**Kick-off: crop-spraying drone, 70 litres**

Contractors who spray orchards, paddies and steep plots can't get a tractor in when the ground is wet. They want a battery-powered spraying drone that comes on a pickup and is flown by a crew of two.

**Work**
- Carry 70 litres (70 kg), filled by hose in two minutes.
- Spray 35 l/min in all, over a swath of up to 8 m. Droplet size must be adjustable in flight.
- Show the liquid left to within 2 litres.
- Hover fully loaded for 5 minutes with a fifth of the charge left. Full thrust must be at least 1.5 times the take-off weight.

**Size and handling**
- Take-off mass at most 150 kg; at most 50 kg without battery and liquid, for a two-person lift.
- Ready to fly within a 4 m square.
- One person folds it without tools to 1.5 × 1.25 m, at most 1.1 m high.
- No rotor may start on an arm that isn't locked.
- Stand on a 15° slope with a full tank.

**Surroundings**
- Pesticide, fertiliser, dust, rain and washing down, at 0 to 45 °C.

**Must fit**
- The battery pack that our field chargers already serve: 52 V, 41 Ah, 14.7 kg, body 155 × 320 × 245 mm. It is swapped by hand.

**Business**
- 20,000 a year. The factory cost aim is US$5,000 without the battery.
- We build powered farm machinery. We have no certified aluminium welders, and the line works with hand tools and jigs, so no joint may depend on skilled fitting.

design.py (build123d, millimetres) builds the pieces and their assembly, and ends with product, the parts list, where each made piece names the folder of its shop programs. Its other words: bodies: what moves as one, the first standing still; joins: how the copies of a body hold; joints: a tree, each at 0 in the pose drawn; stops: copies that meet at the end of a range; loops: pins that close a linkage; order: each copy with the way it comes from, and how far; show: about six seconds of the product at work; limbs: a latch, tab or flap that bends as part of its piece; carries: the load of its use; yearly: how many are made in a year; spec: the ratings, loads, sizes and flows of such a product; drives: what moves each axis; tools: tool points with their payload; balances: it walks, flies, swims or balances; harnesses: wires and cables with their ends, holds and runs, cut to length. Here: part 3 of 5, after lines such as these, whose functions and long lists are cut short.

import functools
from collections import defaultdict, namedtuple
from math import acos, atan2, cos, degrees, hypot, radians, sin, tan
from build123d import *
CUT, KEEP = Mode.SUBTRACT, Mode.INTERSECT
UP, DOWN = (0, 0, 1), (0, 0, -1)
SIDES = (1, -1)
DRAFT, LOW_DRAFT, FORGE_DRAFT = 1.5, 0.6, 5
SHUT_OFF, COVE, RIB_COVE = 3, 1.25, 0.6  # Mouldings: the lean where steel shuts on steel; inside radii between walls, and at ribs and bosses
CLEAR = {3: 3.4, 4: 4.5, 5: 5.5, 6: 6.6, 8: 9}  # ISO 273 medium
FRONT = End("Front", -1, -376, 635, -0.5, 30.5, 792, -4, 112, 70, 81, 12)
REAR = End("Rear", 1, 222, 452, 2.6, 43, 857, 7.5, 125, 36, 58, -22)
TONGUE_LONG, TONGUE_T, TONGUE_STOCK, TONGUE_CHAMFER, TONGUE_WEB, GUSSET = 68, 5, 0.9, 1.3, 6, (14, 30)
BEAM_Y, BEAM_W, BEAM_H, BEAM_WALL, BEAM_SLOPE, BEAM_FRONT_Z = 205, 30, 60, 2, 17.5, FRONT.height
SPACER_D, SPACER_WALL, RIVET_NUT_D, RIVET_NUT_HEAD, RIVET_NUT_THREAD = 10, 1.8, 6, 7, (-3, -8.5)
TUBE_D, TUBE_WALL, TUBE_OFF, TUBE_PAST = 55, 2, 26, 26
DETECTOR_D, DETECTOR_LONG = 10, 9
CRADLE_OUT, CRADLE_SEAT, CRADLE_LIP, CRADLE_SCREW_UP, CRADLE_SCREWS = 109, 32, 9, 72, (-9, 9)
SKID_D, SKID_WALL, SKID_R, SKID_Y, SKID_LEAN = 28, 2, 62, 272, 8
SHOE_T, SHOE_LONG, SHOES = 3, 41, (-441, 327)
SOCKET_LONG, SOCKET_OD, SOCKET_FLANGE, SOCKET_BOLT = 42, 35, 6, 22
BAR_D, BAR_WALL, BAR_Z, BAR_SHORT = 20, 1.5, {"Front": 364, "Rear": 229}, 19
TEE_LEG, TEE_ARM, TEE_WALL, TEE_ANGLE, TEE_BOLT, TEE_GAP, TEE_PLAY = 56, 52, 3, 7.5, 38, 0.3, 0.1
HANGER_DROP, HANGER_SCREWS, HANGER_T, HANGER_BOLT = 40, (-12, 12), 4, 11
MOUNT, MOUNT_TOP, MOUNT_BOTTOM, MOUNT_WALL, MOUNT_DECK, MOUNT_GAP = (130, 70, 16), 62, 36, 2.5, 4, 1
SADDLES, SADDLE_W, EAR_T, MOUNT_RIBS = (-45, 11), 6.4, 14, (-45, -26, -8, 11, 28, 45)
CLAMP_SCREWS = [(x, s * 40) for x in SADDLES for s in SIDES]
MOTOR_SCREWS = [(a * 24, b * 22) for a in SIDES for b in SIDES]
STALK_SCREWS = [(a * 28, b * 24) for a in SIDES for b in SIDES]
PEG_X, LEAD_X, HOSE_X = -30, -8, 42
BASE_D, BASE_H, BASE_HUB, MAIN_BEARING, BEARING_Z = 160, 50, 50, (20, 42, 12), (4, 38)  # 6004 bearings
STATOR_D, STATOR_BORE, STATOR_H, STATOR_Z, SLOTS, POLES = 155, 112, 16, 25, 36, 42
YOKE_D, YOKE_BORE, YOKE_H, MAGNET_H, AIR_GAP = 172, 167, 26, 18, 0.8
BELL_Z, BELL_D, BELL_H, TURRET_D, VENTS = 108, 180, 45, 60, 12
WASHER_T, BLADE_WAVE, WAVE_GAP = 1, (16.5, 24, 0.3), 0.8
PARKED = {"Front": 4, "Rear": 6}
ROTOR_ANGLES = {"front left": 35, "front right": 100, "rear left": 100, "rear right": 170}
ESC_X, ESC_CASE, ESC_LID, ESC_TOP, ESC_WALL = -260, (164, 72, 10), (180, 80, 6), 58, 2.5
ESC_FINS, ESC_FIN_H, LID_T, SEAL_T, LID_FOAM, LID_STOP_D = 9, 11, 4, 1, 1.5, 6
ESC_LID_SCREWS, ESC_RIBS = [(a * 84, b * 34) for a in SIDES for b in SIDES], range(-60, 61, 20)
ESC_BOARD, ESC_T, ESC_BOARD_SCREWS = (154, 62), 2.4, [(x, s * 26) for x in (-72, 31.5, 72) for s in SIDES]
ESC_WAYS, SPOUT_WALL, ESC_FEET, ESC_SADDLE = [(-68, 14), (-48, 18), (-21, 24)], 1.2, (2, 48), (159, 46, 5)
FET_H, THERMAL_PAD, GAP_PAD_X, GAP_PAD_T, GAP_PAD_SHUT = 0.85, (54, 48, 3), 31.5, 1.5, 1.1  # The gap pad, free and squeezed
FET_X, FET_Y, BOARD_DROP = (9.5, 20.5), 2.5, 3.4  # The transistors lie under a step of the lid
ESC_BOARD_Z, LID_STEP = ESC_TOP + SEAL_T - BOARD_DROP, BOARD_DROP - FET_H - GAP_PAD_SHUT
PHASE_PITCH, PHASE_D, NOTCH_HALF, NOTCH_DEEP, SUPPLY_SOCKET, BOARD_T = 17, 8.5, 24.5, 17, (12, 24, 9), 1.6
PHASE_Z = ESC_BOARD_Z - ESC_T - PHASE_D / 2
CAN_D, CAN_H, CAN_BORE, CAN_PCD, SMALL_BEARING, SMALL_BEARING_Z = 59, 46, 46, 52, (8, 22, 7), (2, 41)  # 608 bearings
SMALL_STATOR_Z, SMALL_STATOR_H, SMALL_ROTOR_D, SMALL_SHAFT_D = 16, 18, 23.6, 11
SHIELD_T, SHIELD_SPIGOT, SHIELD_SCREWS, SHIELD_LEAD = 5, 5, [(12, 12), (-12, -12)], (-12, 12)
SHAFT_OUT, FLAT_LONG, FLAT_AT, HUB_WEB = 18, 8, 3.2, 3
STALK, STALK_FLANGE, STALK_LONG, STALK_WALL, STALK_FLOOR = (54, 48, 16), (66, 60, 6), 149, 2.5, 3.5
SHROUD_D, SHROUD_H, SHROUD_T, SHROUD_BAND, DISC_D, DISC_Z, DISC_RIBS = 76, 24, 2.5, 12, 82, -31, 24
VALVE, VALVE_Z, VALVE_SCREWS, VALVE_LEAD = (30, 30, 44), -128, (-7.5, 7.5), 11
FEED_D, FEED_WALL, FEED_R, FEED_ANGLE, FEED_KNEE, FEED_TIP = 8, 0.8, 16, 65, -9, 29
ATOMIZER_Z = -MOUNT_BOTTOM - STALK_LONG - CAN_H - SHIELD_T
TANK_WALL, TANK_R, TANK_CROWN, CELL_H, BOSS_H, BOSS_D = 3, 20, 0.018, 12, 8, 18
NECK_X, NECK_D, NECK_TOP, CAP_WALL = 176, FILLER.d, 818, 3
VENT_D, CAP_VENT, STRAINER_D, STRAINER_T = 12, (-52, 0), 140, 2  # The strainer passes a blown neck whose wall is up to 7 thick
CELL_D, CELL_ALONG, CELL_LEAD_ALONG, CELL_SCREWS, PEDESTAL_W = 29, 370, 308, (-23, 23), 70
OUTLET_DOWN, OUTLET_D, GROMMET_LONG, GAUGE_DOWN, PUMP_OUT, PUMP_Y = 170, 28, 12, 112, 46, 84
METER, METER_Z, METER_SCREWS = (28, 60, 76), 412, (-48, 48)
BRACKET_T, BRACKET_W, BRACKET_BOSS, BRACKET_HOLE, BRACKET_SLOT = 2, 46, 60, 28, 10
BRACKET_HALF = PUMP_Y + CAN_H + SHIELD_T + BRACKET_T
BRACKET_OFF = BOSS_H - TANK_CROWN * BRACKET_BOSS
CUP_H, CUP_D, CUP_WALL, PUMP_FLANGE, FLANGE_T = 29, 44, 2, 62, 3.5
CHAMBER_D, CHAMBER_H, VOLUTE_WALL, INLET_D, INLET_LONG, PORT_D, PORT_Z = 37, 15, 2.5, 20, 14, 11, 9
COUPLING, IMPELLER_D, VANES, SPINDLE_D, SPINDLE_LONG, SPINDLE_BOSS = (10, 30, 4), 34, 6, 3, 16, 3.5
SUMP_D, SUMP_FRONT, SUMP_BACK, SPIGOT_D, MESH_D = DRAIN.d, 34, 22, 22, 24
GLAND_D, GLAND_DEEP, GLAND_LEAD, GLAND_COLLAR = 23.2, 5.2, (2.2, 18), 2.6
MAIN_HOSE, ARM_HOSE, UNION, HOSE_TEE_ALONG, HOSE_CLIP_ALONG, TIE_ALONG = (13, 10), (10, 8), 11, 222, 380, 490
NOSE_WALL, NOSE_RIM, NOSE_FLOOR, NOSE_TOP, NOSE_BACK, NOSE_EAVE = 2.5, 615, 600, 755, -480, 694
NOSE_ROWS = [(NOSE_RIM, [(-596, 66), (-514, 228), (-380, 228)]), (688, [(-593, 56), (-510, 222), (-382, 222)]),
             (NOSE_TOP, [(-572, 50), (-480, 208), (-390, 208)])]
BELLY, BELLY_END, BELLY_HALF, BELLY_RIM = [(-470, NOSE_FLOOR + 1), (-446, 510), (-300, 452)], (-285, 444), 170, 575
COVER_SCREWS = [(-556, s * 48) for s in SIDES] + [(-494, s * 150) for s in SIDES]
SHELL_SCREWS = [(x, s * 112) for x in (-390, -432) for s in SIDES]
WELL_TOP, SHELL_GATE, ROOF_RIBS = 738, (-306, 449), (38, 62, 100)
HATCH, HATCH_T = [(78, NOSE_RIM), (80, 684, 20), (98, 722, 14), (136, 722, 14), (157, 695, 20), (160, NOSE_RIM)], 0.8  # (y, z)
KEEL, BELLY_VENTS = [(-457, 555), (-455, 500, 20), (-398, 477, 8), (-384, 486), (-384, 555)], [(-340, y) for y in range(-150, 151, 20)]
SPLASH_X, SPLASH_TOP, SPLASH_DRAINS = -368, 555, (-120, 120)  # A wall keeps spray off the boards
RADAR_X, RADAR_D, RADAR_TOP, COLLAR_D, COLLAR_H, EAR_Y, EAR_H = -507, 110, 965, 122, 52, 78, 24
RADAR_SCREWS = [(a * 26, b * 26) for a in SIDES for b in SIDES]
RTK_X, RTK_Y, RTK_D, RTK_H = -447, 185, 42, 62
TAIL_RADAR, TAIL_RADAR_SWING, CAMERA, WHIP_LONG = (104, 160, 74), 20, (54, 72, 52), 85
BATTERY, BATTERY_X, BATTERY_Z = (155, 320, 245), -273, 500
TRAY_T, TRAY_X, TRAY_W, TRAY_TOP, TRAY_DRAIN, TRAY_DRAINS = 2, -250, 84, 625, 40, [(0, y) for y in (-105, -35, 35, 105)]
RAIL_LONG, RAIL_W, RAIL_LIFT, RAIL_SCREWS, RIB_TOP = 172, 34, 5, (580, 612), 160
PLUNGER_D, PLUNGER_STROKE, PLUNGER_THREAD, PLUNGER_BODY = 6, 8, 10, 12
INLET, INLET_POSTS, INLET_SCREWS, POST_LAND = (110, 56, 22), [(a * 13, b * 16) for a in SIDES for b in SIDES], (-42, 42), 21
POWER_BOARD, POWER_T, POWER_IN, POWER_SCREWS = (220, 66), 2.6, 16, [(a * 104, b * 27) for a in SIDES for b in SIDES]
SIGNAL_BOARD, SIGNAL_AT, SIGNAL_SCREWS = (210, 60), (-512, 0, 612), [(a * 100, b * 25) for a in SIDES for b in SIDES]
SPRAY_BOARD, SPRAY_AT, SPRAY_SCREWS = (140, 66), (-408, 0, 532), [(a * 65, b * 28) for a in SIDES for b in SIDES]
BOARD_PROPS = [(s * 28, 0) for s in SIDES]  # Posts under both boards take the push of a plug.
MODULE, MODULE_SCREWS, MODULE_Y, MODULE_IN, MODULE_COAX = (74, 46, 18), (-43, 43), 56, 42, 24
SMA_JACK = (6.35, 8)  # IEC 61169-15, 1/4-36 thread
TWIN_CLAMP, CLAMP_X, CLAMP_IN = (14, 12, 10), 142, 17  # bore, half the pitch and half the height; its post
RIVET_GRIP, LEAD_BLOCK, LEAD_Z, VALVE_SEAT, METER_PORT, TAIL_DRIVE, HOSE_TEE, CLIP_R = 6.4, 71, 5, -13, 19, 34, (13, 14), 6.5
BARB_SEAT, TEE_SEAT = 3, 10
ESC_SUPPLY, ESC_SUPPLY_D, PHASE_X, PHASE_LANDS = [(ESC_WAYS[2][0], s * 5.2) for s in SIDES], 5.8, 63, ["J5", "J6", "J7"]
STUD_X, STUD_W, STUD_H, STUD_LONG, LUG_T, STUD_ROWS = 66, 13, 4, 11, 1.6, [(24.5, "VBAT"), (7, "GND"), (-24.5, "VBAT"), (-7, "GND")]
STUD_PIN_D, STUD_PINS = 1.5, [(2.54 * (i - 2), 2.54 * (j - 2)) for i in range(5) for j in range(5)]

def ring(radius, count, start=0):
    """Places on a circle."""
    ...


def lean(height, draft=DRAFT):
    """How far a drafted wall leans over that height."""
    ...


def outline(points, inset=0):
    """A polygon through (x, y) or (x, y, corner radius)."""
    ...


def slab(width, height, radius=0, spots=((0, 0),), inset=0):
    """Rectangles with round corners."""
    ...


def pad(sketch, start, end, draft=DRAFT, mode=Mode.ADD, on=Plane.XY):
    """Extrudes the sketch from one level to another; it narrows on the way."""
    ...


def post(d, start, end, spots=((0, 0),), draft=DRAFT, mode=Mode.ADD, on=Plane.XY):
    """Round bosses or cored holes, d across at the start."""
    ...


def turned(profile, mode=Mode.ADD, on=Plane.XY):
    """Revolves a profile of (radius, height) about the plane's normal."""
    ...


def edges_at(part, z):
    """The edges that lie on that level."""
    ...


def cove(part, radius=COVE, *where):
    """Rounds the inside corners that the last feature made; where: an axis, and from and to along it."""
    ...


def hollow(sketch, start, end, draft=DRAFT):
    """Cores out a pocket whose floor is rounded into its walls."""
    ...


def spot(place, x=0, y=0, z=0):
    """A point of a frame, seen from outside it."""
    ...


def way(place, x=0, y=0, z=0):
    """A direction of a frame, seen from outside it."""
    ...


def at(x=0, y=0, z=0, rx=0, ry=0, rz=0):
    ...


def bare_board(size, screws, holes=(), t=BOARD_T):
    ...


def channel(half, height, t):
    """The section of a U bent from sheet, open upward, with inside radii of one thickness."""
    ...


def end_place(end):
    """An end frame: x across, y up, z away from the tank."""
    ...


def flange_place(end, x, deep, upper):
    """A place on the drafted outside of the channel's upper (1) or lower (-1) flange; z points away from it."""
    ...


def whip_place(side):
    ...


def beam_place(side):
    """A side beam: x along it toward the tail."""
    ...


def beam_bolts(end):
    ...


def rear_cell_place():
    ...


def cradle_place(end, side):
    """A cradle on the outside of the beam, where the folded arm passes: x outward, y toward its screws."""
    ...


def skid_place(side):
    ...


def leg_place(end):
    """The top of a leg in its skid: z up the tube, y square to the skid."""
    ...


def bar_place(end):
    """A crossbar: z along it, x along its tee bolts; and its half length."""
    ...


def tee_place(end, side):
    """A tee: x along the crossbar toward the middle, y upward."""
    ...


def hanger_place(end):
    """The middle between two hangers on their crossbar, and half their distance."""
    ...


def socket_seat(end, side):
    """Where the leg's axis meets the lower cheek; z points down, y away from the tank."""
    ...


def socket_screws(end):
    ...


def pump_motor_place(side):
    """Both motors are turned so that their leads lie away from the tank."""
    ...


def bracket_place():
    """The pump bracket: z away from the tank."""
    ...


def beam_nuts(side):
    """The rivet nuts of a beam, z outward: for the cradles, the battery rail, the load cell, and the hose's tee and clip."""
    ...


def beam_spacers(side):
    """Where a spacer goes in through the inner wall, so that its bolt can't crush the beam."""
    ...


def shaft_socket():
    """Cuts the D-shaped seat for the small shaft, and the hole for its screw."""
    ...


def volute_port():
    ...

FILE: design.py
def make_pump_volute():
    r, flange, front, collar = CHAMBER_D / 2, PUMP_FLANGE / 2, -CHAMBER_H - VOLUTE_WALL, GLAND_D / 2 - 0.15
    with BuildPart() as part:
        turned([(0, 0), (flange, 0), (flange - 0.1, -FLANGE_T), (r + VOLUTE_WALL + 0.3, -FLANGE_T, COVE), (r + VOLUTE_WALL, front, 2),
                (collar, front, RIB_COVE), (collar - 0.05, front - GLAND_COLLAR), (INLET_D / 2 + 0.1, front - GLAND_COLLAR, RIB_COVE),
                (INLET_D / 2 - 0.05, front - INLET_LONG + 0.6), (INLET_D / 2 - 0.6, front - INLET_LONG), (0, front - INLET_LONG)])
        with BuildPart():  # Outlet
            pad(outline([(-8.4, 0), (8.4, 0), (8, -PORT_Z - 8, 7.5), (-8, -PORT_Z - 8, 7.5)]), 12, flange + 1, 0, on=Plane.YZ)
            split(bisect_by=Plane((flange - 1, 0, 0), z_dir=(-1, 0, 0.02)))
        turned([(0, 0), (r, 0), (r - 0.3, -CHAMBER_H, COVE), (7.4, -CHAMBER_H), (7.3, front), (7.6, front - INLET_LONG), (0, front - INLET_LONG)], CUT)
        # A bridge across the inlet carries the spindle's other end.
        pad(slab(17, 1.8), front, -CHAMBER_H - 0.1)
        post(6, front, 3 - SPINDLE_LONG - 0.2)
        post(SPINDLE_D + 0.1, -SPINDLE_LONG - 0.2, -10, draft=0, mode=CUT)
        turned([(19.7, 0), (21.9, 0), (21.85, -1.15, 0.3), (19.75, -1.15, 0.3)], CUT)  # Groove for an O-ring 40 x 1.5
        plane, profile = volute_port()
        turned(profile, CUT, plane)
        post(CLEAR[3], 0, -FLANGE_T, ring(CAN_PCD / 2, 4, 45), 0, CUT)
    return part.part


def make_impeller():
    """z = 0 is the floor of its magnet's pocket; the vanes point down."""
    r, magnet = IMPELLER_D / 2, COUPLING[1] / 2 + 0.08
    with BuildPart() as part:
        turned([(1.6, 0.5), (3.6, 0.5), (3.7, 0), (magnet, 0), (magnet, 3), (r - 0.1, 3), (r, -2), (3.8, -2), (3.4, -8), (1.6, -8)])
        with PolarLocations(0, VANES):
            pad(slab(10, 1.6, spots=[(r - 5.3, 0)]), -2, -9.5)
    return part.part


def make_magnet_carrier():
    r, magnet, top, web = IMPELLER_D / 2, COUPLING[1] / 2 + 0.08, FLAT_LONG - SHAFT_OUT - 0.5, -SHAFT_OUT - HUB_WEB
    with BuildPart() as part:
        turned([(0, top), (6.6, top), (6.9, web + 2), (r - 0.2, web + 2), (r, web - 4), (magnet, web - 4), (magnet, web - 1), (5, web - 1),
                (4.8, web), (0, web)])
        shaft_socket()
    return part.part


def bracket_ear(side):
    """In an ear of the pump bracket, as (across, height): the end of the open slot for the motor's leads, and both screw holes."""
    return [tuple(spot(bracket_place().inverse() * pump_motor_place(side), x, y))[::2] for x, y in (SHIELD_LEAD, *SHIELD_SCREWS)]


def bracket_height():
    return PUMP_OUT - BRACKET_OFF + 21


def make_pump_bracket():
    half = BRACKET_W / 2
    with BuildPart() as part:
        pad(channel(BRACKET_HALF, bracket_height(), BRACKET_T), -half, half, 0, on=Plane.YZ)
        fillet(part.edges().filter_by(Axis.Y).group_by(Axis.Z)[-1], 6)
        for side in SIDES:
            ((x, z), *screws), faces = bracket_ear(side), (-side * (BRACKET_HALF - BRACKET_T), -side * BRACKET_HALF)
            post(CLEAR[4], *faces, screws, 0, CUT, Plane.XZ)
            pad(slab(BRACKET_SLOT, 30, 4.5, [(x, z + 15 - BRACKET_SLOT / 2)]), *faces, 0, CUT, Plane.XZ)
        post(BRACKET_HOLE, 0, BRACKET_T, draft=0, mode=CUT)
        post(CLEAR[5], 0, BRACKET_T, [(0, s * BRACKET_BOSS) for s in SIDES], 0, CUT)
    return part.part


# ---------------------------------------------------------------- nose


def nose_outline(half, inset=0):
    return outline([(x, y, 12) for x, y in half] + [(x, -y, 12) for x, y in half[::-1]], inset)


@functools.cache
def nose_body(inset=0):
    with BuildPart() as part:
        levels = [NOSE_ROWS[0][0], NOSE_ROWS[1][0] - inset / 4, NOSE_TOP - inset]
        loft([Plane.XY.offset(z) * nose_outline(half, inset * share) for z, (_, half), share in zip(levels, NOSE_ROWS, (1, 1, 0.8))], ruled=True)
    return part.part


def make_nose_cover():
    roof = NOSE_TOP - NOSE_WALL
    with BuildPart() as part:
        add(nose_body())
        with BuildPart():  # Raised panel on the right cheek; it runs out to the rim
            add(nose_body(-HATCH_T))
            pad(outline(HATCH), -620, NOSE_BACK, 0, KEEP, Plane.YZ)
        add(nose_body(NOSE_WALL), mode=CUT)
        fillet(edges_at(part, roof), COVE)
        # The front frame passes here.
        pad(outline([(NOSE_BACK - 2, NOSE_RIM - 1), (NOSE_BACK + 4, NOSE_EAVE, 10), (-370, NOSE_EAVE), (-370, NOSE_RIM - 1)]), -240, 240, 0, CUT, Plane.XZ)
        with BuildPart():  # Ribs carry the radar's foot
            pad(slab(240, 1.7, spots=[(NOSE_BACK, s * y) for y in ROOF_RIBS for s in SIDES]), roof + 0.5, roof - 12, 1)
            add(nose_body(NOSE_WALL / 2), mode=KEEP)
        cove(part, RIB_COVE)
        post(8, roof + 1, WELL_TOP, COVER_SCREWS, 1)
        cove(part, RIB_COVE)
        post(2.8, WELL_TOP, roof - 1, COVER_SCREWS, 0, CUT)
        post(CLEAR[4], roof, NOSE_TOP, [(RADAR_X + x, y) for x, y in RADAR_SCREWS], 0, CUT)
        post(44, roof, NOSE_TOP, [(RADAR_X, 0)], 3, CUT)
        post(12.4, roof, NOSE_TOP, [(x, s * y) for x, y in ((RTK_X, RTK_Y), (RADAR_X, EAR_Y)) for s in SIDES], 0, CUT)
    return part.part


@functools.cache
def shell_body(inset=0):
    """The lower nose as a solid: the shallow chin and the belly under the front frame."""
    (x0, z0), (x1, z1), (_, z2) = BELLY
    with BuildPart() as part:
        loft([Plane.XY.offset(z) * nose_outline(NOSE_ROWS[0][1], step) for z, step in ((NOSE_FLOOR + inset, 8 + 0.6 * inset),
                (NOSE_RIM, 1.1 * inset))], ruled=True)
        # The chin ends ahead of the forks, and narrows to the belly.
        plan = [(-620, 240), (NOSE_BACK, 240), (NOSE_BACK, BELLY_HALF - 16), (x0 + 10, BELLY_HALF - 16)]
        pad(outline(plan + [(x, -y) for x, y in plan[::-1]], inset), NOSE_RIM, NOSE_FLOOR - 1, mode=KEEP)
        if inset == NOSE_WALL:
            fillet(edges_at(part, NOSE_FLOOR + inset), COVE)
        with BuildPart() as belly:
            pad(slab(400, 2 * BELLY_HALF, spots=[(-400, 0)], inset=inset), NOSE_RIM, z2 - 20, 1)
            pad(outline([(x0 - 3, NOSE_RIM + 9), (x0, z0), (x1, z1, 20), BELLY_END, (BELLY_END[0], NOSE_RIM + 9)], inset), -200, 200, 0, KEEP, Plane.XZ)
            if inset == NOSE_WALL:
                fillet(belly.edges().filter_by(Axis.Y, reverse=True) - edges_at(belly, NOSE_RIM), COVE)
        if not inset:
            fillet(edges_at(part, NOSE_FLOOR).sort_by(Axis.X)[-1], COVE)
    return part.part


def shell_rim():
    """The stepped edge of the lower nose, seen from the side."""
    return [(NOSE_BACK + 1, NOSE_RIM), (NOSE_BACK + 2, NOSE_FLOOR + NOSE_WALL + 0.5), (BELLY[0][0] + 4.5, NOSE_FLOOR + NOSE_WALL + 0.5),
            (BELLY[0][0] + 10.2, BELLY_RIM), (BELLY[2][0] - 7, BELLY_RIM), (BELLY[2][0], BELLY[2][1] + 1)]


def board_spots(centre, screws):
    """Screw places of a board that lies across the nose."""
    return [(centre[0] - y, centre[1] + x) for x, y in screws]


def under_frame():
    return Plane(end_place(FRONT) * flange_place(FRONT, 0, 0, -1))


def shell_wells():
    """The screw wells of the lower nose: place, and the height of what each one is screwed to."""
    return [(x, y, WELL_TOP) for x, y in COVER_SCREWS] + [tuple(under_frame().intersect(Axis((x, y, 0), UP))) for x, y in SHELL_SCREWS]


def make_nose_shell():
    with BuildPart() as part:
        add(shell_body())
        with BuildPart():
            pad(slab(100, 3.2, spots=[(-420, 0)]), KEEL[0][1], 470, LOW_DRAFT)
            pad(outline(KEEL), -5, 5, 0, KEEP, Plane.XZ)
        add(shell_body(NOSE_WALL), mode=CUT)
        with BuildPart():
            pad(slab(2.8, 2 * BELLY_HALF, spots=[(SPLASH_X, 0)]), 478, SPLASH_TOP, LOW_DRAFT)
            add(shell_body(NOSE_WALL / 2), mode=KEEP)
        cove(part, 1, Axis.Z, 400, SPLASH_TOP - 1)
        pad(slab(20, 8, 3, BELLY_VENTS), 478, 455, 2, CUT)
        post(4, 490, 475, [(SPLASH_X - 4, y) for y in SPLASH_DRAINS], 2, CUT)
        pad(outline([*shell_rim(), (BELLY[2][0], 400), (-250, 400), (-250, 640), (NOSE_BACK + 1, 640)]), -240, 240, 0, CUT, Plane.XZ)
        with BuildPart():  # Screw wells and the bosses of both boards, trimmed to the floor
            for x, y, top in shell_wells()[4:]:
                post(14, top + 2, 480, [(x, y)], -LOW_DRAFT)
            split(bisect_by=under_frame())
            post(14, WELL_TOP, 480, COVER_SCREWS, -LOW_DRAFT)
            for centre, screws in ((SIGNAL_AT, SIGNAL_SCREWS), (SPRAY_AT, SPRAY_SCREWS)):
                post(6, centre[2], 480, board_spots(centre, screws), -LOW_DRAFT)
                post(4, centre[2], 480, board_spots(centre, BOARD_PROPS), -LOW_DRAFT)
            (x0, _), (x1, z1), (x2, z2) = BELLY
            pad(outline([(-620, NOSE_FLOOR + 1), (x0, NOSE_FLOOR + 1), (x1, z1 + 1), (x2, z2 + 1), (x2, 400), (-620, 400)]), -240, 240, 0, CUT, Plane.XZ)
        cove(part)
        post(5.4, SHELL_GATE[1] + 5.2, SHELL_GATE[1], [(SHELL_GATE[0], 0)])
        for x, y, top in shell_wells():
            post(9.4, top - NOSE_WALL, 480, [(x, y)], -LOW_DRAFT, CUT)
            post(CLEAR[4], top - NOSE_WALL, top + 1, [(x, y)], 0, CUT)
        for centre, screws in ((SIGNAL_AT, SIGNAL_SCREWS), (SPRAY_AT, SPRAY_SCREWS)):
            post(2.3, centre[2], centre[2] - 9.5, board_spots(centre, screws), 0, CUT)
    return part.part


def make_radar_collar():
    """The radar's foot, with an ear for each vision camera."""
    with BuildPart() as part:
        turned([(0, 0), (COLLAR_D / 2, 0), (COLLAR_D / 2 - 2, EAR_H + 2), (RADAR_D / 2 + 1.5, COLLAR_H, 1), (0, COLLAR_H)])
        pad(slab(40, 2 * EAR_Y + 40, 18), 0, EAR_H, 8)
        cove(part, COVE, Axis.Z, 1, COLLAR_H)
        inside = COLLAR_D / 2 - NOSE_WALL
        turned([(0, 0), (inside, 0), (inside - 2, EAR_H + 2), (RADAR_D / 2 - 1, COLLAR_H - NOSE_WALL), (0, COLLAR_H - NOSE_WALL)], CUT)
        hollow(slab(40, 2 * EAR_Y + 40, 18, inset=NOSE_WALL), 0, EAR_H - NOSE_WALL, 8)
        post(10, COLLAR_H - 1, 0, RADAR_SCREWS, LOW_DRAFT)
        fillet(edges_at(part, COLLAR_H - NOSE_WALL), COVE)
        post(5.6, 0, COLLAR_H, RADAR_SCREWS, LOW_DRAFT, CUT)
        post(30, COLLAR_H - NOSE_WALL, COLLAR_H, draft=3, mode=CUT)
        post(12.4, EAR_H - NOSE_WALL, EAR_H, [(0, s * EAR_Y) for s in SIDES], 0, CUT)
        pad(slab(3.8, 2, spots=[(0, EAR_Y + 19.1)]), 0, 1.5, LOW_DRAFT)  # The gate's land
    return part.part


def boot_rooms():
    """One for each plus stud and one for both minus studs, open toward the cables."""
    (plus, _), (minus, _) = STUD_ROWS[:2]
    with BuildPart() as part:
        for y, wide in ((plus, STUD_W), (-plus, STUD_W), (0, 2 * minus + STUD_W)):
            pad(slab(STUD_W + 12, wide - 0.2, spots=[(6.1, y)]), 0, STUD_H + STUD_LONG + 0.5, LOW_DRAFT)
    return part.part


def boot_block():
    """The boot as a solid; the side of its mouths leans back."""
    with BuildPart() as part:
        pad(slab(24, POWER_BOARD[1], 1.5, [(3, 0)]), 0, STUD_H + STUD_LONG + 2.5, LOW_DRAFT)
        split(bisect_by=Plane(at(14.9, ry=-90 - SHUT_OFF)))
    return part.part


def make_stud_boot():
    """It grips the tips of four studs and covers their lugs, packed in dielectric grease;
    its walls part plus from minus and keep the lugs from turning."""
    with BuildPart() as part:
        add(boot_block())
        add(boot_rooms(), mode=CUT)
        studs, roof = [(0, y) for y, _ in STUD_ROWS], STUD_H + STUD_LONG + 0.5
        post(9, roof, roof - 3.5, studs)
        post(5.8, roof - 3.5, roof, studs, LOW_DRAFT, CUT)
    return part.part


def make_post_boot():
    """It is pushed over the four screw heads of the battery inlet, and covers their lands."""
    with BuildPart() as part:
        pad(slab(*(2 * v + POST_LAND + 0.6 for v in INLET_POSTS[0]), 10), 0, 1.5)
        post(14, 0, 8.5, INLET_POSTS)
        post(9.8, 0, 6.5, INLET_POSTS, LOW_DRAFT, CUT)
    return part.part


def make_power_board():
    pins = [(s * STUD_X + dx, y + dy, STUD_PIN_D) for s in SIDES for y, _ in STUD_ROWS for dx, dy in STUD_PINS]
    return bare_board(POWER_BOARD, POWER_SCREWS, [(x, y, CLEAR[6]) for x, y in INLET_POSTS] + pins, POWER_T)


def make_signal_board():
    return bare_board(SIGNAL_BOARD, SIGNAL_SCREWS)


def make_spray_board():
    return bare_board(SPRAY_BOARD, SPRAY_SCREWS)


# ---------------------------------------------------------------- bought parts

CAP_HEADS = {3: (5.5, 2.5), 4: (7, 3), 5: (8.5, 4), 6: (10, 5), 8: (13, 6)}  # ISO 4762: head, key
LOCK_NUTS = {4: (7, 3.2, 5), 5: (8, 4.7, 6.2), 6: (10, 5.2, 7), 8: (13, 6.8, 9.2)}  # Flats, hexagon, height


@functools.cache
def cap_screw(d, length):
    head, key = CAP_HEADS[d]
    with BuildPart() as part:
        turned([(0, -length), (0.38 * d, -length), (d / 2, 0.12 * d - length), (d / 2, 0), (head / 2, 0), (head / 2, 0.9 * d),
                (head / 2 - 0.08 * d, d), (0, d)])
        with BuildSketch(Plane.XY.offset(d)):
            RegularPolygon(key / 2, 6, major_radius=False)
        extrude(amount=-0.55 * d, mode=CUT)
    return part.part


@functools.cache
def tapping_screw(d, length):
    with BuildPart() as part:
        turned([(0, -length), (0.1 * d, -length), (d / 2, 0.8 * d - length), (d / 2, 0), (0.95 * d, 0), (0.95 * d, 0.48 * d), (0.62 * d, 0.83 * d),
                (0, 0.83 * d)])
        with PolarLocations(0, 2, angular_range=180):
            pad(slab(d, 0.2 * d), 0.4 * d, d, 0, CUT)
    return part.part


@functools.cache
def lock_nut(d):
    flats, hexagon, height = LOCK_NUTS[d]
    with BuildPart() as part:
        with BuildSketch():
            RegularPolygon(flats / 2, 6, major_radius=False)
        extrude(amount=hexagon)
        post(0.94 * flats, hexagon, height, draft=18)
        post(d, 0, height, draft=0, mode=CUT)
    return part.part


def make_rivet():
    with BuildPart() as part:
        turned([(0, 2.4), (2, 1.8), (3.5, 0), (2, 0), (2, -RIVET_GRIP), (3.5, -RIVET_GRIP), (2, -RIVET_GRIP - 1.8), (0, -RIVET_GRIP - 2.4)])
    return part.part


def make_rivet_nut():
    """As set: a small sunk head, the bulge behind the wall, and the thread."""
    r, head, (start, end) = RIVET_NUT_D / 2, RIVET_NUT_HEAD / 2, RIVET_NUT_THREAD
    with BuildPart() as part:
        turned([(2.3, 0), (head, 0), (r, r - head), (r, -BEAM_WALL), (r + 0.9, -BEAM_WALL), (r + 0.9, start), (r, start), (r, end, 0.6), (2, end),
                (2, start), (2.3, start)])
    return part.part


def wave_washer(bore, d, t):
    """Three waves, pressed down to the fitted height."""
    rims = [Edge.make_spline([Vector(x, y, (WAVE_GAP - t) * (1 + cos(radians(45 * k))) / 2) for k, (x, y) in enumerate(ring(r, 24))], periodic=True)
            for r in (bore / 2, d / 2)]
    with BuildPart() as part:
        add(Solid.extrude(Face.make_surface_from_curves(*rims), (0, 0, t)))
    return part.part


def o_ring(bore, cord):
    with BuildPart() as part:
        Torus((bore + cord) / 2, cord / 2)
    return part.part


def bearing_ring(size, inner):
    bore, d, width = size
    r, mid, play = bore / 2 + 0.16 * (d - bore), width / 2, 0 if inner else 0.1
    race = [(r + 3 * play, 0), (r + 3 * play, mid - 1 - play), (r + 1 + play, mid - 1 - play)]
    back = [(bore / 2, 0)] if inner else [(d / 2, 0.3), (d / 2 - 0.3, 0)]
    with BuildPart() as part:
        turned(back + race + [(x, width - z) for x, z in (back + race)[::-1]])
    return part.part


def make_stator():
    """Laminated core, 36 coils, and a block with the sockets for three bullet plugs."""
    root, tip = STATOR_BORE / 2 + 4, STATOR_D / 2
    with BuildPart() as part:
        with BuildSketch():
            Circle(tip)
            Circle(STATOR_BORE / 2, mode=CUT)
            with PolarLocations(tip, SLOTS, 180 / SLOTS):
                Rectangle(2 * (tip - root), 3, mode=CUT)
        extrude(amount=STATOR_H)
        with PolarLocations((root + tip) / 2, SLOTS):
            pad(slab(tip - root - 4, 9.6), -4.5, STATOR_H + 4.5, 0)
        pad(slab(9, 32, 3, [(-LEAD_BLOCK + 4.5, 0)]), -4, LEAD_Z - STATOR_Z - 4.5, 0)
    return part.part


def make_magnet_ring():
    r = YOKE_BORE / 2 - 0.05
    with BuildPart() as part:
        with BuildSketch():
            Circle(r)
            Circle(STATOR_D / 2 + AIR_GAP, mode=CUT)
            with PolarLocations(r - 4, POLES):
                Rectangle(6, 2, mode=CUT)
        extrude(amount=MAGNET_H)
    return part.part


def make_small_stator():
    r, bore = CAN_BORE / 2 - 0.03, SMALL_ROTOR_D / 2 + 0.5
    with BuildPart() as part:
        turned([(bore, 0), (bore + 1, 0), (bore + 1, -4), (r - 2, -4), (r - 2, 0), (r, 0), (r, SMALL_STATOR_H), (r - 2, SMALL_STATOR_H),
                (r - 2, SMALL_STATOR_H + 4),
                (bore + 1, SMALL_STATOR_H + 4), (bore + 1, SMALL_STATOR_H), (bore, SMALL_STATOR_H)])
        with PolarLocations(bore, 12):
            pad(slab(12, 1.2), -4, SMALL_STATOR_H + 4, 0, CUT)
    return part.part


def hose_union(seat, hose):
    """A push-on hose fitting along z: the hose goes over the nipple's ridge, and a union nut squeezes it there."""
    d, bore = hose
    with BuildSketch(seat) as nut:
        RegularPolygon(d / 2 + 2, 6, major_radius=False)
    extrude(nut.sketch, amount=UNION)
    turned([(bore / 2 + 0.1, 2), (d / 2 + 0.1, 2), (d / 2 + 0.1, UNION), (bore / 2 - 0.2, UNION), (bore / 2 + 0.5, UNION - 3), (bore / 2 + 0.1, UNION - 3)],
           CUT, seat)


def valve_back(z):
    return STALK[0] / 2 - lean(VALVE_Z + z + MOUNT_BOTTOM, 1) - HOSE_X

def make_valve():
    """Solenoid valve against dripping: hose above, push-in socket below, its back on the stalk's drafted wall."""
    with BuildPart() as part:
        pad(slab(VALVE[0] - 6, VALVE[1], 4), -VALVE[2] / 2, VALVE[2] / 2, 0)
        pad(outline([(valve_back(-20), -20), (0, -20), (0, 20), (valve_back(20), 20)]), -11, 11, 0, on=Plane.XZ)
        post(16, 0, 19, [(0, 13)], 0, on=Plane.YZ)
        hose_union(Plane.XY.offset(VALVE[2] / 2), ARM_HOSE)
        post(6, -VALVE[2] / 2, VALVE[2] / 2 + UNION, draft=0, mode=CUT)
        post(FEED_D - 0.08, -VALVE[2] / 2, 10 - VALVE[2] / 2, draft=0, mode=CUT)
        post(2.5, -30, 30, [(y, 0) for y in VALVE_SCREWS], 0, CUT, Plane.YZ)
        pad(slab(6, 4.6, spots=[(0, VALVE_LEAD)]), VALVE[2] / 2, VALVE[2] / 2 - 4.5, 0, CUT)  # JST PH socket
        post(6, VALVE_SEAT, 30, [(y, 0) for y in VALVE_SCREWS], 0, CUT, Plane.YZ)
    return part.part


def make_hose_barb():
    with BuildPart() as part:
        turned([(0, -6), (PORT_D / 2 - 0.07, -6), (PORT_D / 2, 1.1), (6.5, 1.1), (6.5, BARB_SEAT), (0, BARB_SEAT)])
        hose_union(Plane.XY.offset(BARB_SEAT), MAIN_HOSE)
        post(8, -6, BARB_SEAT + UNION, draft=0, mode=CUT)
    return part.part


def make_hose_tee():
    """The run lies along x, the branch points down, and a foot takes one screw."""
    with BuildPart() as part:
        post(13, -TEE_SEAT, TEE_SEAT, draft=0, on=Plane.YZ)
        post(12, 0, -TEE_SEAT, draft=0)
        for side in SIDES:
            hose_union(Plane((side * TEE_SEAT, 0, 0), x_dir=(0, 1, 0), z_dir=(side, 0, 0)), ARM_HOSE)
        hose_union(Plane((0, 0, -TEE_SEAT), z_dir=DOWN), MAIN_HOSE)
        pad(slab(14, 11), 0, HOSE_TEE[1], 0)
        pad(slab(14, 2 * HOSE_TEE[0] + 12, 4), HOSE_TEE[1] - 4, HOSE_TEE[1], 0)
        post(6, -TEE_SEAT - UNION, TEE_SEAT + UNION, draft=0, mode=CUT, on=Plane.YZ)
        post(8, 3.4, -TEE_SEAT - UNION, draft=0, mode=CUT)
        post(CLEAR[4], HOSE_TEE[1] - 4, HOSE_TEE[1], [(0, s * HOSE_TEE[0]) for s in SIDES], 0, CUT)
    return part.part


def grommet(bore, d, flange, wall):
    with BuildPart() as part:
        turned([(bore / 2, 1.5), (flange / 2, 1.5), (flange / 2, 0), (d / 2 + 0.1, 0), (d / 2 + 0.1, -wall), (bore / 2, -wall)])
    return part.part


def make_tank_grommet():
    """The sump's spigot spreads its sleeve in the drilled hole and behind it, whatever the wall's thickness."""
    r, bore = OUTLET_D / 2 + 0.2, SPIGOT_D / 2 - 0.6
    with BuildPart() as part:
        turned([(bore, -3), (r + 4, -3), (r + 4, 0.2), (r, 0.2), (r, GROMMET_LONG - 2), (r - 1, GROMMET_LONG), (bore, GROMMET_LONG)])
    return part.part


def make_weld_boss():
    with BuildPart() as part:
        post(BOSS_D, 0, BOSS_H, draft=5)
        post(5, BOSS_H, 1, draft=0, mode=CUT)
    return part.part


def bung(bore):
    """A barbed rubber plug for a wall of 3 mm; the vent valve has a bore."""
    r = VENT_D / 2 + 0.3
    with BuildPart() as part:
        turned([(bore / 2, -6), (r - 0.6, -6), (r + 0.4, -CAP_WALL - 0.1), (r, -CAP_WALL - 0.1), (r, 0), (10, 0), (10, 5, 2), (bore / 2, 5)])
    return part.part


def make_load_cell():
    with BuildPart() as part:
        pad(slab(58, 24, 8), 0, 5, 0)
        post(CELL_D, 0, CELL_H, draft=0)
        post(5, CELL_H, 2, draft=0, mode=CUT)
        post(CLEAR[4], 0, 5, [(x, 0) for x in CELL_SCREWS], 0, CUT)
    return part.part


def make_flow_meter():
    """Two channels: in from below, out to each side. Its back lies on x = 0."""
    deep, wide, high = METER
    with BuildPart() as part:
        pad(slab(wide, high, 6), 0, -deep, 0, on=Plane.YZ)
        pad(slab(18, 2 * METER_SCREWS[1] + 18, 8), 0, -4, 0, on=Plane.YZ)
        for side in SIDES:
            hose_union(Plane((-deep / 2, side * METER_PORT, -high / 2), z_dir=DOWN), MAIN_HOSE)
            hose_union(Plane((-deep / 2, side * wide / 2, METER_PORT), z_dir=(0, side, 0)), MAIN_HOSE)
        post(8, METER_PORT + 5, -high / 2 - UNION, [(-deep / 2, s * METER_PORT) for s in SIDES], 0, CUT)
        for side in SIDES:
            post(7.9, side * METER_PORT, side * (wide / 2 + UNION), [(-deep / 2, METER_PORT)], 0, CUT, Plane.XZ)
        post(CLEAR[5], 0, -4, [(0, z) for z in METER_SCREWS], 0, CUT, Plane.YZ)
    return part.part


def make_level_gauge():
    with BuildPart() as part:
        turned([(2.75, 0), (15, 0), (15, 10, 2), (5.5, 10), (5.5, 4), (2.75, 4)])
    return part.part


def inlet_blade():
    return Location(spot(end_place(FRONT), 0, FRONT.mid + INLET[1] / 2, -INLET[2] / 2))


def make_battery():
    """The pack with cooling grooves, handle, and the nose that holds its socket; its ribs are off centre, so it fits one way only."""
    deep, wide, high = BATTERY
    reach, seat = FRONT.face - 3 - BATTERY_X, inlet_blade().position.Z + 2.5 - BATTERY_Z
    with BuildPart() as part:
        pad(slab(deep, wide, 14), 0, high, 0)
        chamfer(part.faces().sort_by(Axis.Z)[-1].edges(), 10)
        pad(slab(RAIL_W - 7, wide + 30, 3, [(TRAY_X - BATTERY_X, 0)]), 10, RIB_TOP, 0)
        pad(slab(40, INLET[0] + 10, 4, [(reach + 20, 0)]), seat, high - 14, 0)
        pad(slab(9, 72, 2, [(inlet_blade().position.X - BATTERY_X, 0)]), seat, seat + 25, 0, CUT)
        pad(slab(6, 6, spots=[(x, s * wide / 2) for x in range(-56, 0, 12) for s in SIDES]), 30, high - 30, 0, CUT)
        pad(outline([(-140, high - 1), (-125, high + 32, 12), (125, high + 32, 12), (140, high - 1), (112, high - 1), (106, high + 20, 5),
                     (-106, high + 20, 5), (-112, high - 1)]), -34, -10, 0, on=Plane.YZ)
        post(20, high, high + 2, [(30, 0)], 10)
    return part.part


def make_plunger_body():
    with BuildPart() as part:
        with BuildSketch():
            RegularPolygon(7, 6, major_radius=False)
        extrude(amount=5)
        post(12, -PLUNGER_THREAD, PLUNGER_BODY, draft=0)
        post(PLUNGER_D + 0.1, -PLUNGER_THREAD, PLUNGER_BODY, draft=0, mode=CUT)
    return part.part


def make_plunger_pin():
    r, tip, knob = PLUNGER_D / 2, -PLUNGER_THREAD - PLUNGER_STROKE, PLUNGER_BODY
    with BuildPart() as part:
        turned([(0, tip), (r, tip, 0.8), (r, knob), (7, knob), (7, knob + 7), (12.5, knob + 11, 1), (12.5, knob + 17, 3), (0, knob + 17)])
    return part.part


def make_battery_inlet():
    """The blade connector, on the front frame's inner face; four posts, and a column with the spring pins of the pack's CAN line,
    reach through to the power board."""
    with BuildPart() as part:
        pad(slab(*INLET[:2], 4), 0, -INLET[2], 0)
        pad(slab(8, 70), -3, 24, 0, on=Plane((end_place(FRONT) * at(y=FRONT.mid)).inverse() * inlet_blade()))
        post(13, 0, POWER_IN, INLET_POSTS, 0)
        pad(slab(12, 6, 2), 0, POWER_IN, 0)
        post(6, POWER_IN, 3, INLET_POSTS, 0, CUT)
        post(5, 0, -12, [(x, 0) for x in INLET_SCREWS], 0, CUT)
    return part.part


def make_module():
    """A sealed electronic module with fins, two lugs, two SMA jacks and a potted lead."""
    with BuildPart() as part:
        pad(slab(*MODULE[:2], 4), 0, MODULE[2], 0)
        pad(slab(2 * MODULE_SCREWS[1] + 10, 10, 4), 0, 3, 0)
        pad(slab(2, MODULE[1] - 8, spots=[(x, 0) for x in range(-28, 29, 8)]), MODULE[2], MODULE[2] + 3, 0)
        post(CLEAR[3], 0, 3, [(x, 0) for x in MODULE_SCREWS], 0, CUT)
        post(8, 0, MODULE[1] / 2 + 3, [(0, MODULE[2] / 2)], 0, on=Plane.XZ)
        post(SMA_JACK[0], 0, MODULE[1] / 2 + SMA_JACK[1], [(s * MODULE_COAX, MODULE[2] / 2) for s in SIDES], 0, on=Plane.XZ)
    return part.part


def make_stud_terminal():
    with BuildPart() as part:
        pad(slab(STUD_W, STUD_W), 0, STUD_H, 0)
        post(6, STUD_H, STUD_H + STUD_LONG, draft=0)
        post(STUD_PIN_D + 0.04, 0, -3.5, STUD_PINS, 0)
    return part.part


def make_power_transistor():
    """Package PQFN 8 x 8; its metal back lies toward the lid."""
    with BuildPart() as part:
        pad(slab(8, 8), 0, FET_H, 0)
    return part.part


def make_supply_socket():
    """Two bullet sockets in a keyed body; their tails are soldered into the board."""
    poles = [(0, y) for _, y in ESC_SUPPLY]
    with BuildPart() as part:
        pad(slab(*SUPPLY_SOCKET[:2]), 0, SUPPLY_SOCKET[2], 0)
        chamfer(part.edges().filter_by(Axis.Z).group_by(Axis.Y)[0], 2)
        post(ESC_SUPPLY_D - 0.2, 0, -ESC_T - 0.6, poles, 0)
        post(7, SUPPLY_SOCKET[2], 1, poles, 0, CUT)
    return part.part


def make_hose_clip():
    with BuildPart() as part:
        post(2 * CLIP_R - 0.1, -5, 5, draft=0, on=Plane.YZ)
        pad(slab(10, HOSE_TEE[0] + 5, spots=[(0, -(HOSE_TEE[0] + 5) / 2)]), CLIP_R - 3, CLIP_R, 0)
        post(ARM_HOSE[0], -5, 5, draft=0, mode=CUT, on=Plane.YZ)
        post(CLEAR[4], 0, CLIP_R, [(0, -HOSE_TEE[0])], 0, CUT)
    return part.part


def make_twin_clamp():
    bore, half, high = TWIN_CLAMP
    with BuildPart() as part:
        pad(slab(2 * (half + high), 2 * high, high - 1), -6, 6, 0, on=Plane.YZ)
        post(bore, -6, 6, [(s * half, 0) for s in SIDES], 0, CUT, Plane.YZ)
        post(CLEAR[4], -high, high, draft=0, mode=CUT)
    return part.part


def make_nose_radar():
    high = RADAR_TOP - NOSE_TOP - COLLAR_H
    with BuildPart() as part:
        turned([(0, 0), (RADAR_D / 2, 0), (RADAR_D / 2 - 4, high, 10), (0, high)])
        post(4, 0, 9, RADAR_SCREWS, 0, CUT)
    return part.part


def make_tail_radar():
    """The radome; with its drive end it spans the two hangers."""
    d, long, drop = TAIL_RADAR
    with BuildPart() as part:
        turned([(0, TAIL_DRIVE - long / 2), (d / 2, TAIL_DRIVE - long / 2), (d / 2 - 2, long / 2, 7), (0, long / 2)])
        post(4, long / 2, long / 2 - 9, [(x, drop - HANGER_DROP) for x in HANGER_SCREWS], 0, CUT)
    return part.part


def make_tail_radar_drive():
    d, long, drop = TAIL_RADAR
    with BuildPart() as part:
        turned([(0, TAIL_DRIVE - long / 2), (d / 2 + 2, TAIL_DRIVE - long / 2), (d / 2 + 2, -long / 2, 5), (24, -long / 2), (23, -long / 2 - 24, 4),
                (0, -long / 2 - 24)])
        post(4, -long / 2, 9 - long / 2, [(x, drop - HANGER_DROP) for x in HANGER_SCREWS], 0, CUT)
    return part.part


def make_camera():
    """Pilot camera with its lamp; it looks along -x and spans two hangers along z."""
    deep, wide, high = CAMERA
    with BuildPart() as part:
        pad(slab(deep, high, 12, [(0, -3)]), -wide / 2, wide / 2, 0)
        post(28, 0, -deep / 2 - 7, [(-5, s * 17) for s in SIDES], 0, on=Plane.YZ)
        post(21, -deep / 2 - 7, -deep / 2 - 4, [(-5, s * 17) for s in SIDES], 30, CUT, Plane.YZ)
        for side in SIDES:
            post(4, side * wide / 2, side * (wide / 2 - 9), [(x, 0) for x in HANGER_SCREWS], 0, CUT)
    return part.part


def on_stud(profile, d=12, long=10):
    """A round unit on a threaded stud."""
    with BuildPart() as part:
        turned([(0, -long), (d / 2, -long), (d / 2, 0), *profile, (0, profile[-1][1])])
    return part.part


def make_rtk_antenna():
    return on_stud([(RTK_D / 2, 0), (RTK_D / 2 - 5, RTK_H, 8)])


def make_vision_camera():
    return on_stud([(13, 0), (13, 5), (9.5, 6), (8, 12, 5)])


def make_link_antenna():
    return on_stud([(8, 0), (8, 14), (6, 18), (5, WHIP_LONG, 3)], 8, 7)


def thin_nut(d, flats):
    with BuildPart() as part:
        with BuildSketch():
            RegularPolygon(flats / 2, 6, major_radius=False)
            Circle(d / 2, mode=CUT)
        extrude(amount=3)
    return part.part


def make_arm_detector():
    """Its face lies on z = 0; its lead leaves at the back, through the tube's wall."""
    with BuildPart() as part:
        post(DETECTOR_D - 0.1, 0, -DETECTOR_LONG, draft=0)
        chamfer(part.edges().filter_by(GeomType.CIRCLE), 0.4)
    return part.part


def make_spindle():
    with BuildPart() as part:
        post(SPINDLE_D, 0, SPINDLE_LONG, draft=0)
    return part.part


# ---------------------------------------------------------------- where each copy goes, in the order of assembly

places, bodies = defaultdict(list), defaultdict(list, frame=[])
joins, joints, limbs, loops, stops, drives = [], [], [], [], [], []
fitted = {}  # the copies that wires and hoses end on: name and place
FLIP = at(rx=180)


class Stage:
    """The steps of one sub-assembly, whose copies belong to one body unless they name another."""

    def __init__(self, name, body="frame"):
        self.name, self.body, self.steps = name, body, []

    def copy(self, piece, place, body=None):
        places[piece].append(place)
        name = f"{piece}-{len(places[piece])}"
        bodies[body or self.body].append(name)
        return name

    def step(self, names, come, travel):
        self.steps.append({"put": names, "from": come, "travel": travel} if self.steps else {"put": names})

    def put(self, piece, place, come=UP, travel=40, body=None, **held):
        """One copy, which comes in along a direction of its own frame; held: the kind of join, and the copy it joins."""
        name = self.copy(piece, place, body)
        self.step([name], way(place, *come), travel)
        joins.extend([name, other, kind] for kind, other in held.items())
        return name

    def screws(self, size, place, spots=((0, 0),), z=0, body=None, below=False, **held):
        return [self.put(f"Screw {size}", place * at(x, y, z, 180 * below), UP, float(size.split("x")[1]) + 3, body, **held) for x, y in spots]

    def bolt(self, size, place, grip, body=None):
        """A screw and a lock nut, about the middle of what they grip."""
        name, = self.screws(size, place, z=grip / 2, body=body)
        self.put(f"Nut {size.split('x')[0]}", place * at(z=-grip / 2, rx=180), travel=14, body=body)
        return name

    def bearing(self, size, place, come, seat, turning):
        rings = [self.copy(f"Bearing {size} outer", place), self.copy(f"Bearing {size} inner", place, turning)]
        self.step(rings, way(place, *come), 50)
        if seat:
            joins.append([rings[0], seat, "press"])
        return rings[1]

    def screw_on(self, piece, place, closure, gasket):
        """A cap, which is a body of its own on a moulded thread."""
        body = piece.lower()
        name = self.put(piece, place, travel=closure.height + 4, body=body)
        self.steps[-1] |= {"lead": closure.pitch, "at": place.position}
        hinge(body, self.body, place, type="screw", pitch=closure.pitch, range=[0, 900], comes_out=True, holds_by=[gasket, name])
        return name

    def take(self, other, come, travel, first=None):
        """Fits a sub-assembly; first is a move that goes before the last one, from its end outward."""
        move = {"path": [Vector(come) * travel, first]} if first else {"from": come, "travel": travel}
        self.steps += [{"group": other.name, "steps": other.steps}, {"put": ["@" + other.name], **move}]


def hinge(name, on, place, **more):
    joints.append({"name": name, "type": "hinge", "on": on, "moves": more.pop("moves", name), "at": place.position, "axis": way(place, z=1), **more})


def build_frame(main):
    frames = {FRONT: main.put("Front frame", end_place(FRONT))}
    for side in SIDES:
        stage, place = Stage(f"{'right' if side > 0 else 'left'} side beam"), beam_place(side)
        beam = stage.put(stage.name.capitalize(), place)
        fitted["beam", side] = beam, place
        for seat in beam_nuts(side):
            stage.put("Rivet nut", place * seat, travel=12, crimp=beam)
        for seat in beam_spacers(side):
            stage.put("Beam spacer", place * seat, DOWN)
        stage.put("Beam grommet", place * at(CELL_LEAD_ALONG, 0, BEAM_H / 2), press=beam)
        main.take(stage, way(place, 1), 70)
    frames[REAR] = main.put("Rear frame", end_place(REAR), travel=70)
    for end, name in frames.items():
        fitted[end] = name, end_place(end)
        for side in SIDES:
            for along, up in beam_bolts(end):
                main.bolt("M6x50", beam_place(side) * at(along, 0, up, rx=-side * 90), BEAM_W + 2 * TONGUE_T)
            joins.append([fitted["beam", side][0], name, "glue"])  # Epoxy on the bare faces of the tongues keeps the bolted joint from slipping.
            cradle = main.put("Arm cradle", cradle_place(end, side), (1, 0, 0))
            fitted["pad", end, side] = main.put("Cradle pad", place := cradle_place(end, side) * at(CRADLE_OUT), travel=25, glue=cradle), place
            main.screws("M4x12", cradle_place(end, side) * at(3.95, CRADLE_SCREW_UP, ry=90), [(z, 0) for z in CRADLE_SCREWS])
    for key, place in {0: rear_cell_place() * at(rz=90), **{s: beam_place(s) * at(CELL_ALONG, 0, BEAM_H / 2) for s in SIDES}}.items():
        fitted["cell", key] = main.put("Load cell", place), place
        main.screws("M4x10" if key == 0 else "M4x12", place, [(x, 0) for x in CELL_SCREWS], 5)
    for side in SIDES:
        place = beam_place(side) * at(HOSE_TEE_ALONG, side * HOSE_TEE[0], -BEAM_H / 2 - HOSE_TEE[1])
        fitted["hose tee", side] = main.put("Hose tee", place, DOWN), place
        main.screws("M4x12", place, [(0, -side * HOSE_TEE[0])], HOSE_TEE[1] - 4, below=True)
        place = beam_place(side) * at(HOSE_CLIP_ALONG, side * HOSE_TEE[0], -BEAM_H / 2 - CLIP_R, rz=90 - side * 90)
        fitted["clip", side] = main.put("Hose clip", place, DOWN), place
        main.screws("M4x10", place, [(0, -HOSE_TEE[0])], CLIP_R - 3, below=True)


def build_gear(main):
    gear = Stage("landing gear")
    bars = [gear.copy(f"{end.name} crossbar", bar_place(end)[0]) for end in (FRONT, REAR)]
    gear.step(bars, UP, 0)
    hangers = {}
    for end in (FRONT, REAR):
        swing, gap = hanger_place(end)
        hangers[end] = [bar_place(end)[0] * swing * at(z=s * gap, ry=90 - s * 90) for s in SIDES]
        for place in hangers[end]:
            gear.put("Sensor hanger", place, travel=260)
            gear.bolt("M4x35", place * at(z=HANGER_BOLT, ry=90), BAR_D + 7.9)
    for side in SIDES:
        skid = gear.put("Skid", skid_place(side), (0, side, 0))
        fitted["skid", side] = skid, skid_place(side)
        for x in SHOES:
            gear.put("Skid shoe", skid_place(side) * at(x, ry=-90), (-1, 0, 0), 30, glue=skid)
        for end in (FRONT, REAR):
            leg, tee = skid_place(side) * leg_place(end), tee_place(end, side)
            gear.put("Right tee shell", tee)
            gear.put("Left tee shell", tee, DOWN)
            gear.bolt("M4x40", tee, SKID_D + 2 * TEE_WALL)
            gear.bolt("M4x35", tee * at(TEE_BOLT), BAR_D + 2 * TEE_WALL)
            gear.put(f"{end.name} {'right' if side > 0 else 'left'} socket", leg, travel=60)
            gear.bolt("M5x45", leg * at(z=-SOCKET_BOLT, ry=90), SOCKET_OD + 0.85)
    main.take(gear, DOWN, 120)
    for side in SIDES:
        fitted["whip", side] = main.put("Link antenna", place := end_place(REAR) * whip_place(side)), place
    for end in (FRONT, REAR):
        fitted["bar", end] = bars[end is REAR], bar_place(end)[0]
        for side in SIDES:
            main.screws("M4x12", socket_seat(end, side), socket_screws(end), SOCKET_FLANGE)
        middle = bar_place(end)[0] * hanger_place(end)[0]
        if end is FRONT:
            fitted["camera"] = main.put("Pilot camera", place := middle * at(y=-HANGER_DROP), (0, -1, 0), 60), place
        else:
            place = middle * at(y=-TAIL_RADAR[2])
            radar = [main.copy(piece, place) for piece in ("Tail radar drive", "Tail radar")]
            main.step(radar, way(place, y=-1), 60)
            fitted["tail radar"] = radar[0], place
        for place in hangers[end]:
            main.screws("M4x10", place, [(x, -HANGER_DROP) for x in HANGER_SCREWS], HANGER_T)


def build_small_motor(stage, can_piece, place, turning):
    can = stage.put(can_piece, place)
    front = stage.bearing(608, place * at(z=SMALL_BEARING_Z[0]), UP, can, turning)
    fitted[turning] = stage.put("Small stator", place * at(z=SMALL_STATOR_Z), glue=can), place
    shaft = stage.put("Small shaft", place, travel=80, body=turning, press=front)
    magnet = stage.put("Small rotor magnet", place * at(z=SMALL_STATOR_Z), body=turning, glue=shaft)
    joins.append([stage.bearing(608, rear := place * at(z=SMALL_BEARING_Z[1]), UP, None, turning), shaft, "press"])
    stage.put("Bearing wave washer", rear * at(z=SMALL_BEARING[2]))
    lid = Stage(turning + " shield", stage.body)
    shield = lid.put("End shield", place * at(z=CAN_H))
    lid.put("Lead grommet", place * at(*SHIELD_LEAD, CAN_H + SHIELD_T), press=shield)
    stage.take(lid, way(place, z=1), 30)
    stage.screws("M3x12", place, ring(CAN_PCD / 2, 2, 90), CAN_H + SHIELD_T)
    hinge(turning, stage.body, place)
    return [fitted[turning][0], magnet], shaft


def build_atomizer(arm, label, rotor):
    stage, disc, place = Stage(label + " atomizer", arm.body), label + " disc", rotor * at(z=ATOMIZER_Z)
    motor, shaft = build_small_motor(stage, "Atomizer can", place, disc)
    drives.append({"joint": disc, "by": motor, "rated": 0.18, "peak": 0.3, "speed": 96000})
    stage.put("Atomizer stalk", rotor * at(z=-MOUNT_BOTTOM))
    stage.screws("M4x10", place, SHIELD_SCREWS, CAN_H + SHIELD_T + STALK_FLOOR)
    arm.take(stage, way(rotor, z=-1), 30)
    arm.screws("M4x10", rotor, STALK_SCREWS, -MOUNT_BOTTOM - STALK_FLOOR, below=True)
    arm.put("Atomizer shroud", place, DOWN)
    arm.screws("M3x8", place, ring(CAN_PCD / 2, 2, 45), -SHROUD_T, below=True)
    arm.put("Atomizer disc", place, DOWN, body=disc)
    arm.screws("M4x10", place, z=-SHAFT_OUT - HUB_WEB, body=disc, below=True, glue=shaft)
    feed, seat = Stage(label + " feed", arm.body), rotor * at(HOSE_X, 0, VALVE_Z)
    fitted[label, "valve"] = feed.put("Drip valve", seat), seat
    feed.put("Feed tube", place * at(HOSE_X, 0, FEED_KNEE), DOWN, press=fitted[label, "valve"][0])
    arm.take(feed, way(rotor, 1), 50)
    arm.screws("2.2x9.5", seat * at(VALVE_SEAT, ry=90), [(0, y) for y in VALVE_SCREWS])


def build_motor(arm, label, rotor):
    motor, turning, foot = Stage(label + " motor", arm.body), label + " rotor", rotor * at(z=MOUNT_TOP)
    spun = rotor * at(rz=ROTOR_ANGLES[label])
    base = motor.put("Motor base", foot)
    races = [motor.bearing(6004, foot * at(z=z), come, base, turning) for z, come in zip(BEARING_Z, (DOWN, UP))]
    stator = motor.put("Stator", foot * at(z=STATOR_Z), travel=60, glue=base)
    fitted[label, "stator"] = stator, foot
    top = Stage(label + " bell", turning)
    bell = top.put("Motor bell", spun * at(z=BELL_Z))
    yoke = top.put("Yoke ring", spun * at(z=BELL_Z - YOKE_H), DOWN, glue=bell)
    magnets = top.put("Magnet ring", spun * at(z=MOUNT_TOP + STATOR_Z + (STATOR_H - MAGNET_H) / 2), DOWN, glue=yoke)
    shaft = top.put("Motor shaft", end := spun * at(z=MOUNT_TOP + BEARING_Z[0]), travel=100, press=bell)
    joins.extend([race, shaft, "press"] for race in races)
    motor.take(top, way(rotor, z=1), 70)
    motor.put("Shaft washer", end * FLIP, body=turning)
    motor.screws("M8x16", end, z=-2, body=turning, below=True, glue=shaft)
    motor.put("Motor mount", rotor, DOWN)
    motor.screws("M6x12", rotor, MOTOR_SCREWS, MOUNT_TOP - MOUNT_DECK, below=True)
    arm.take(motor, way(rotor, z=1), 50)
    under = Stage(label + " mount cap", arm.body)
    cap = under.put("Mount cap", rotor)
    for x in (LEAD_X, HOSE_X):
        under.put("Mount grommet", rotor * at(x, 0, MOUNT_DECK - MOUNT_BOTTOM), press=cap)
    arm.take(under, way(rotor, z=-1), 50)
    arm.screws("M5x25", rotor, CLAMP_SCREWS, -MOUNT_GAP - EAR_T, below=True)
    hinge(turning, arm.body, rotor)
    drives.append({"joint": turning, "by": [stator, magnets], "rated": 21, "peak": 34, "speed": 15000})


def build_controller(arm, label, rotor, tube):
    place = rotor * at(ESC_X)
    fitted[label, "case"] = (case := arm.put("Controller case", place, glue=tube)), place
    arm.screws("4.2x9.5", place, [(x, 0) for x in ESC_FEET], TUBE_D / 2 + ESC_WALL)
    fitted[label, "grommet"] = arm.put("Phase grommet", seal := place * at(ESC_CASE[0] / 2 + 2, 0, PHASE_Z, 90, 90), (0, 1, 0), press=case), seal
    top = Stage(label + " controller", arm.body)
    lid = top.put("Controller lid", place * at(z=ESC_TOP + SEAL_T))
    top.put("Controller gasket", place * at(z=ESC_TOP), DOWN, glue=lid)
    top.put("Thermal pad", place * at(GAP_PAD_X, 0, ESC_TOP + SEAL_T - LID_STEP - GAP_PAD_T), DOWN, glue=lid)
    card = Stage(label + " controller board", arm.body)
    fitted[label, "board"] = (pcb := card.put("Controller board", board := place * at(z=ESC_BOARD_Z, rx=180))), board
    fitted[label, "supply"] = card.put("Supply socket", inlet := board * at(ESC_SUPPLY[0][0], 0, ESC_T), solder=pcb), inlet
    spots = [(GAP_PAD_X + s * x, k * PHASE_PITCH + s * FET_Y) for s in SIDES for x in FET_X for k in (-1, 0, 1)]
    transistors = [card.copy("Power transistor", place * at(x, y, ESC_BOARD_Z)) for x, y in spots]
    card.step(transistors, way(place, z=1), 10)
    joins.extend([name, pcb, "solder"] for name in transistors)
    top.take(card, way(place, z=-1), 30)
    top.screws("M3x8", board, ESC_BOARD_SCREWS, ESC_T)
    arm.take(top, way(place, z=1), 45)
    arm.screws("M3x10", place, ESC_LID_SCREWS, ESC_TOP - 3, below=True)


def parked(label, end, side, turns=0):
    """The rotor square to its arm, and both blades folded toward the hinge."""
    return {label + " rotor": 90 + side * (PARKED[end.name] + 360 * turns) - ROTOR_ANGLES[label], label + " blade 1": 90, label + " blade 2": -90}


def arm_studs(end, side):
    """The plus and the minus stud of an arm on the power board."""
    return [f"J{13 + 2 * side * end.out + 2 * (end is REAR) + k}" for k in (0, 1)]
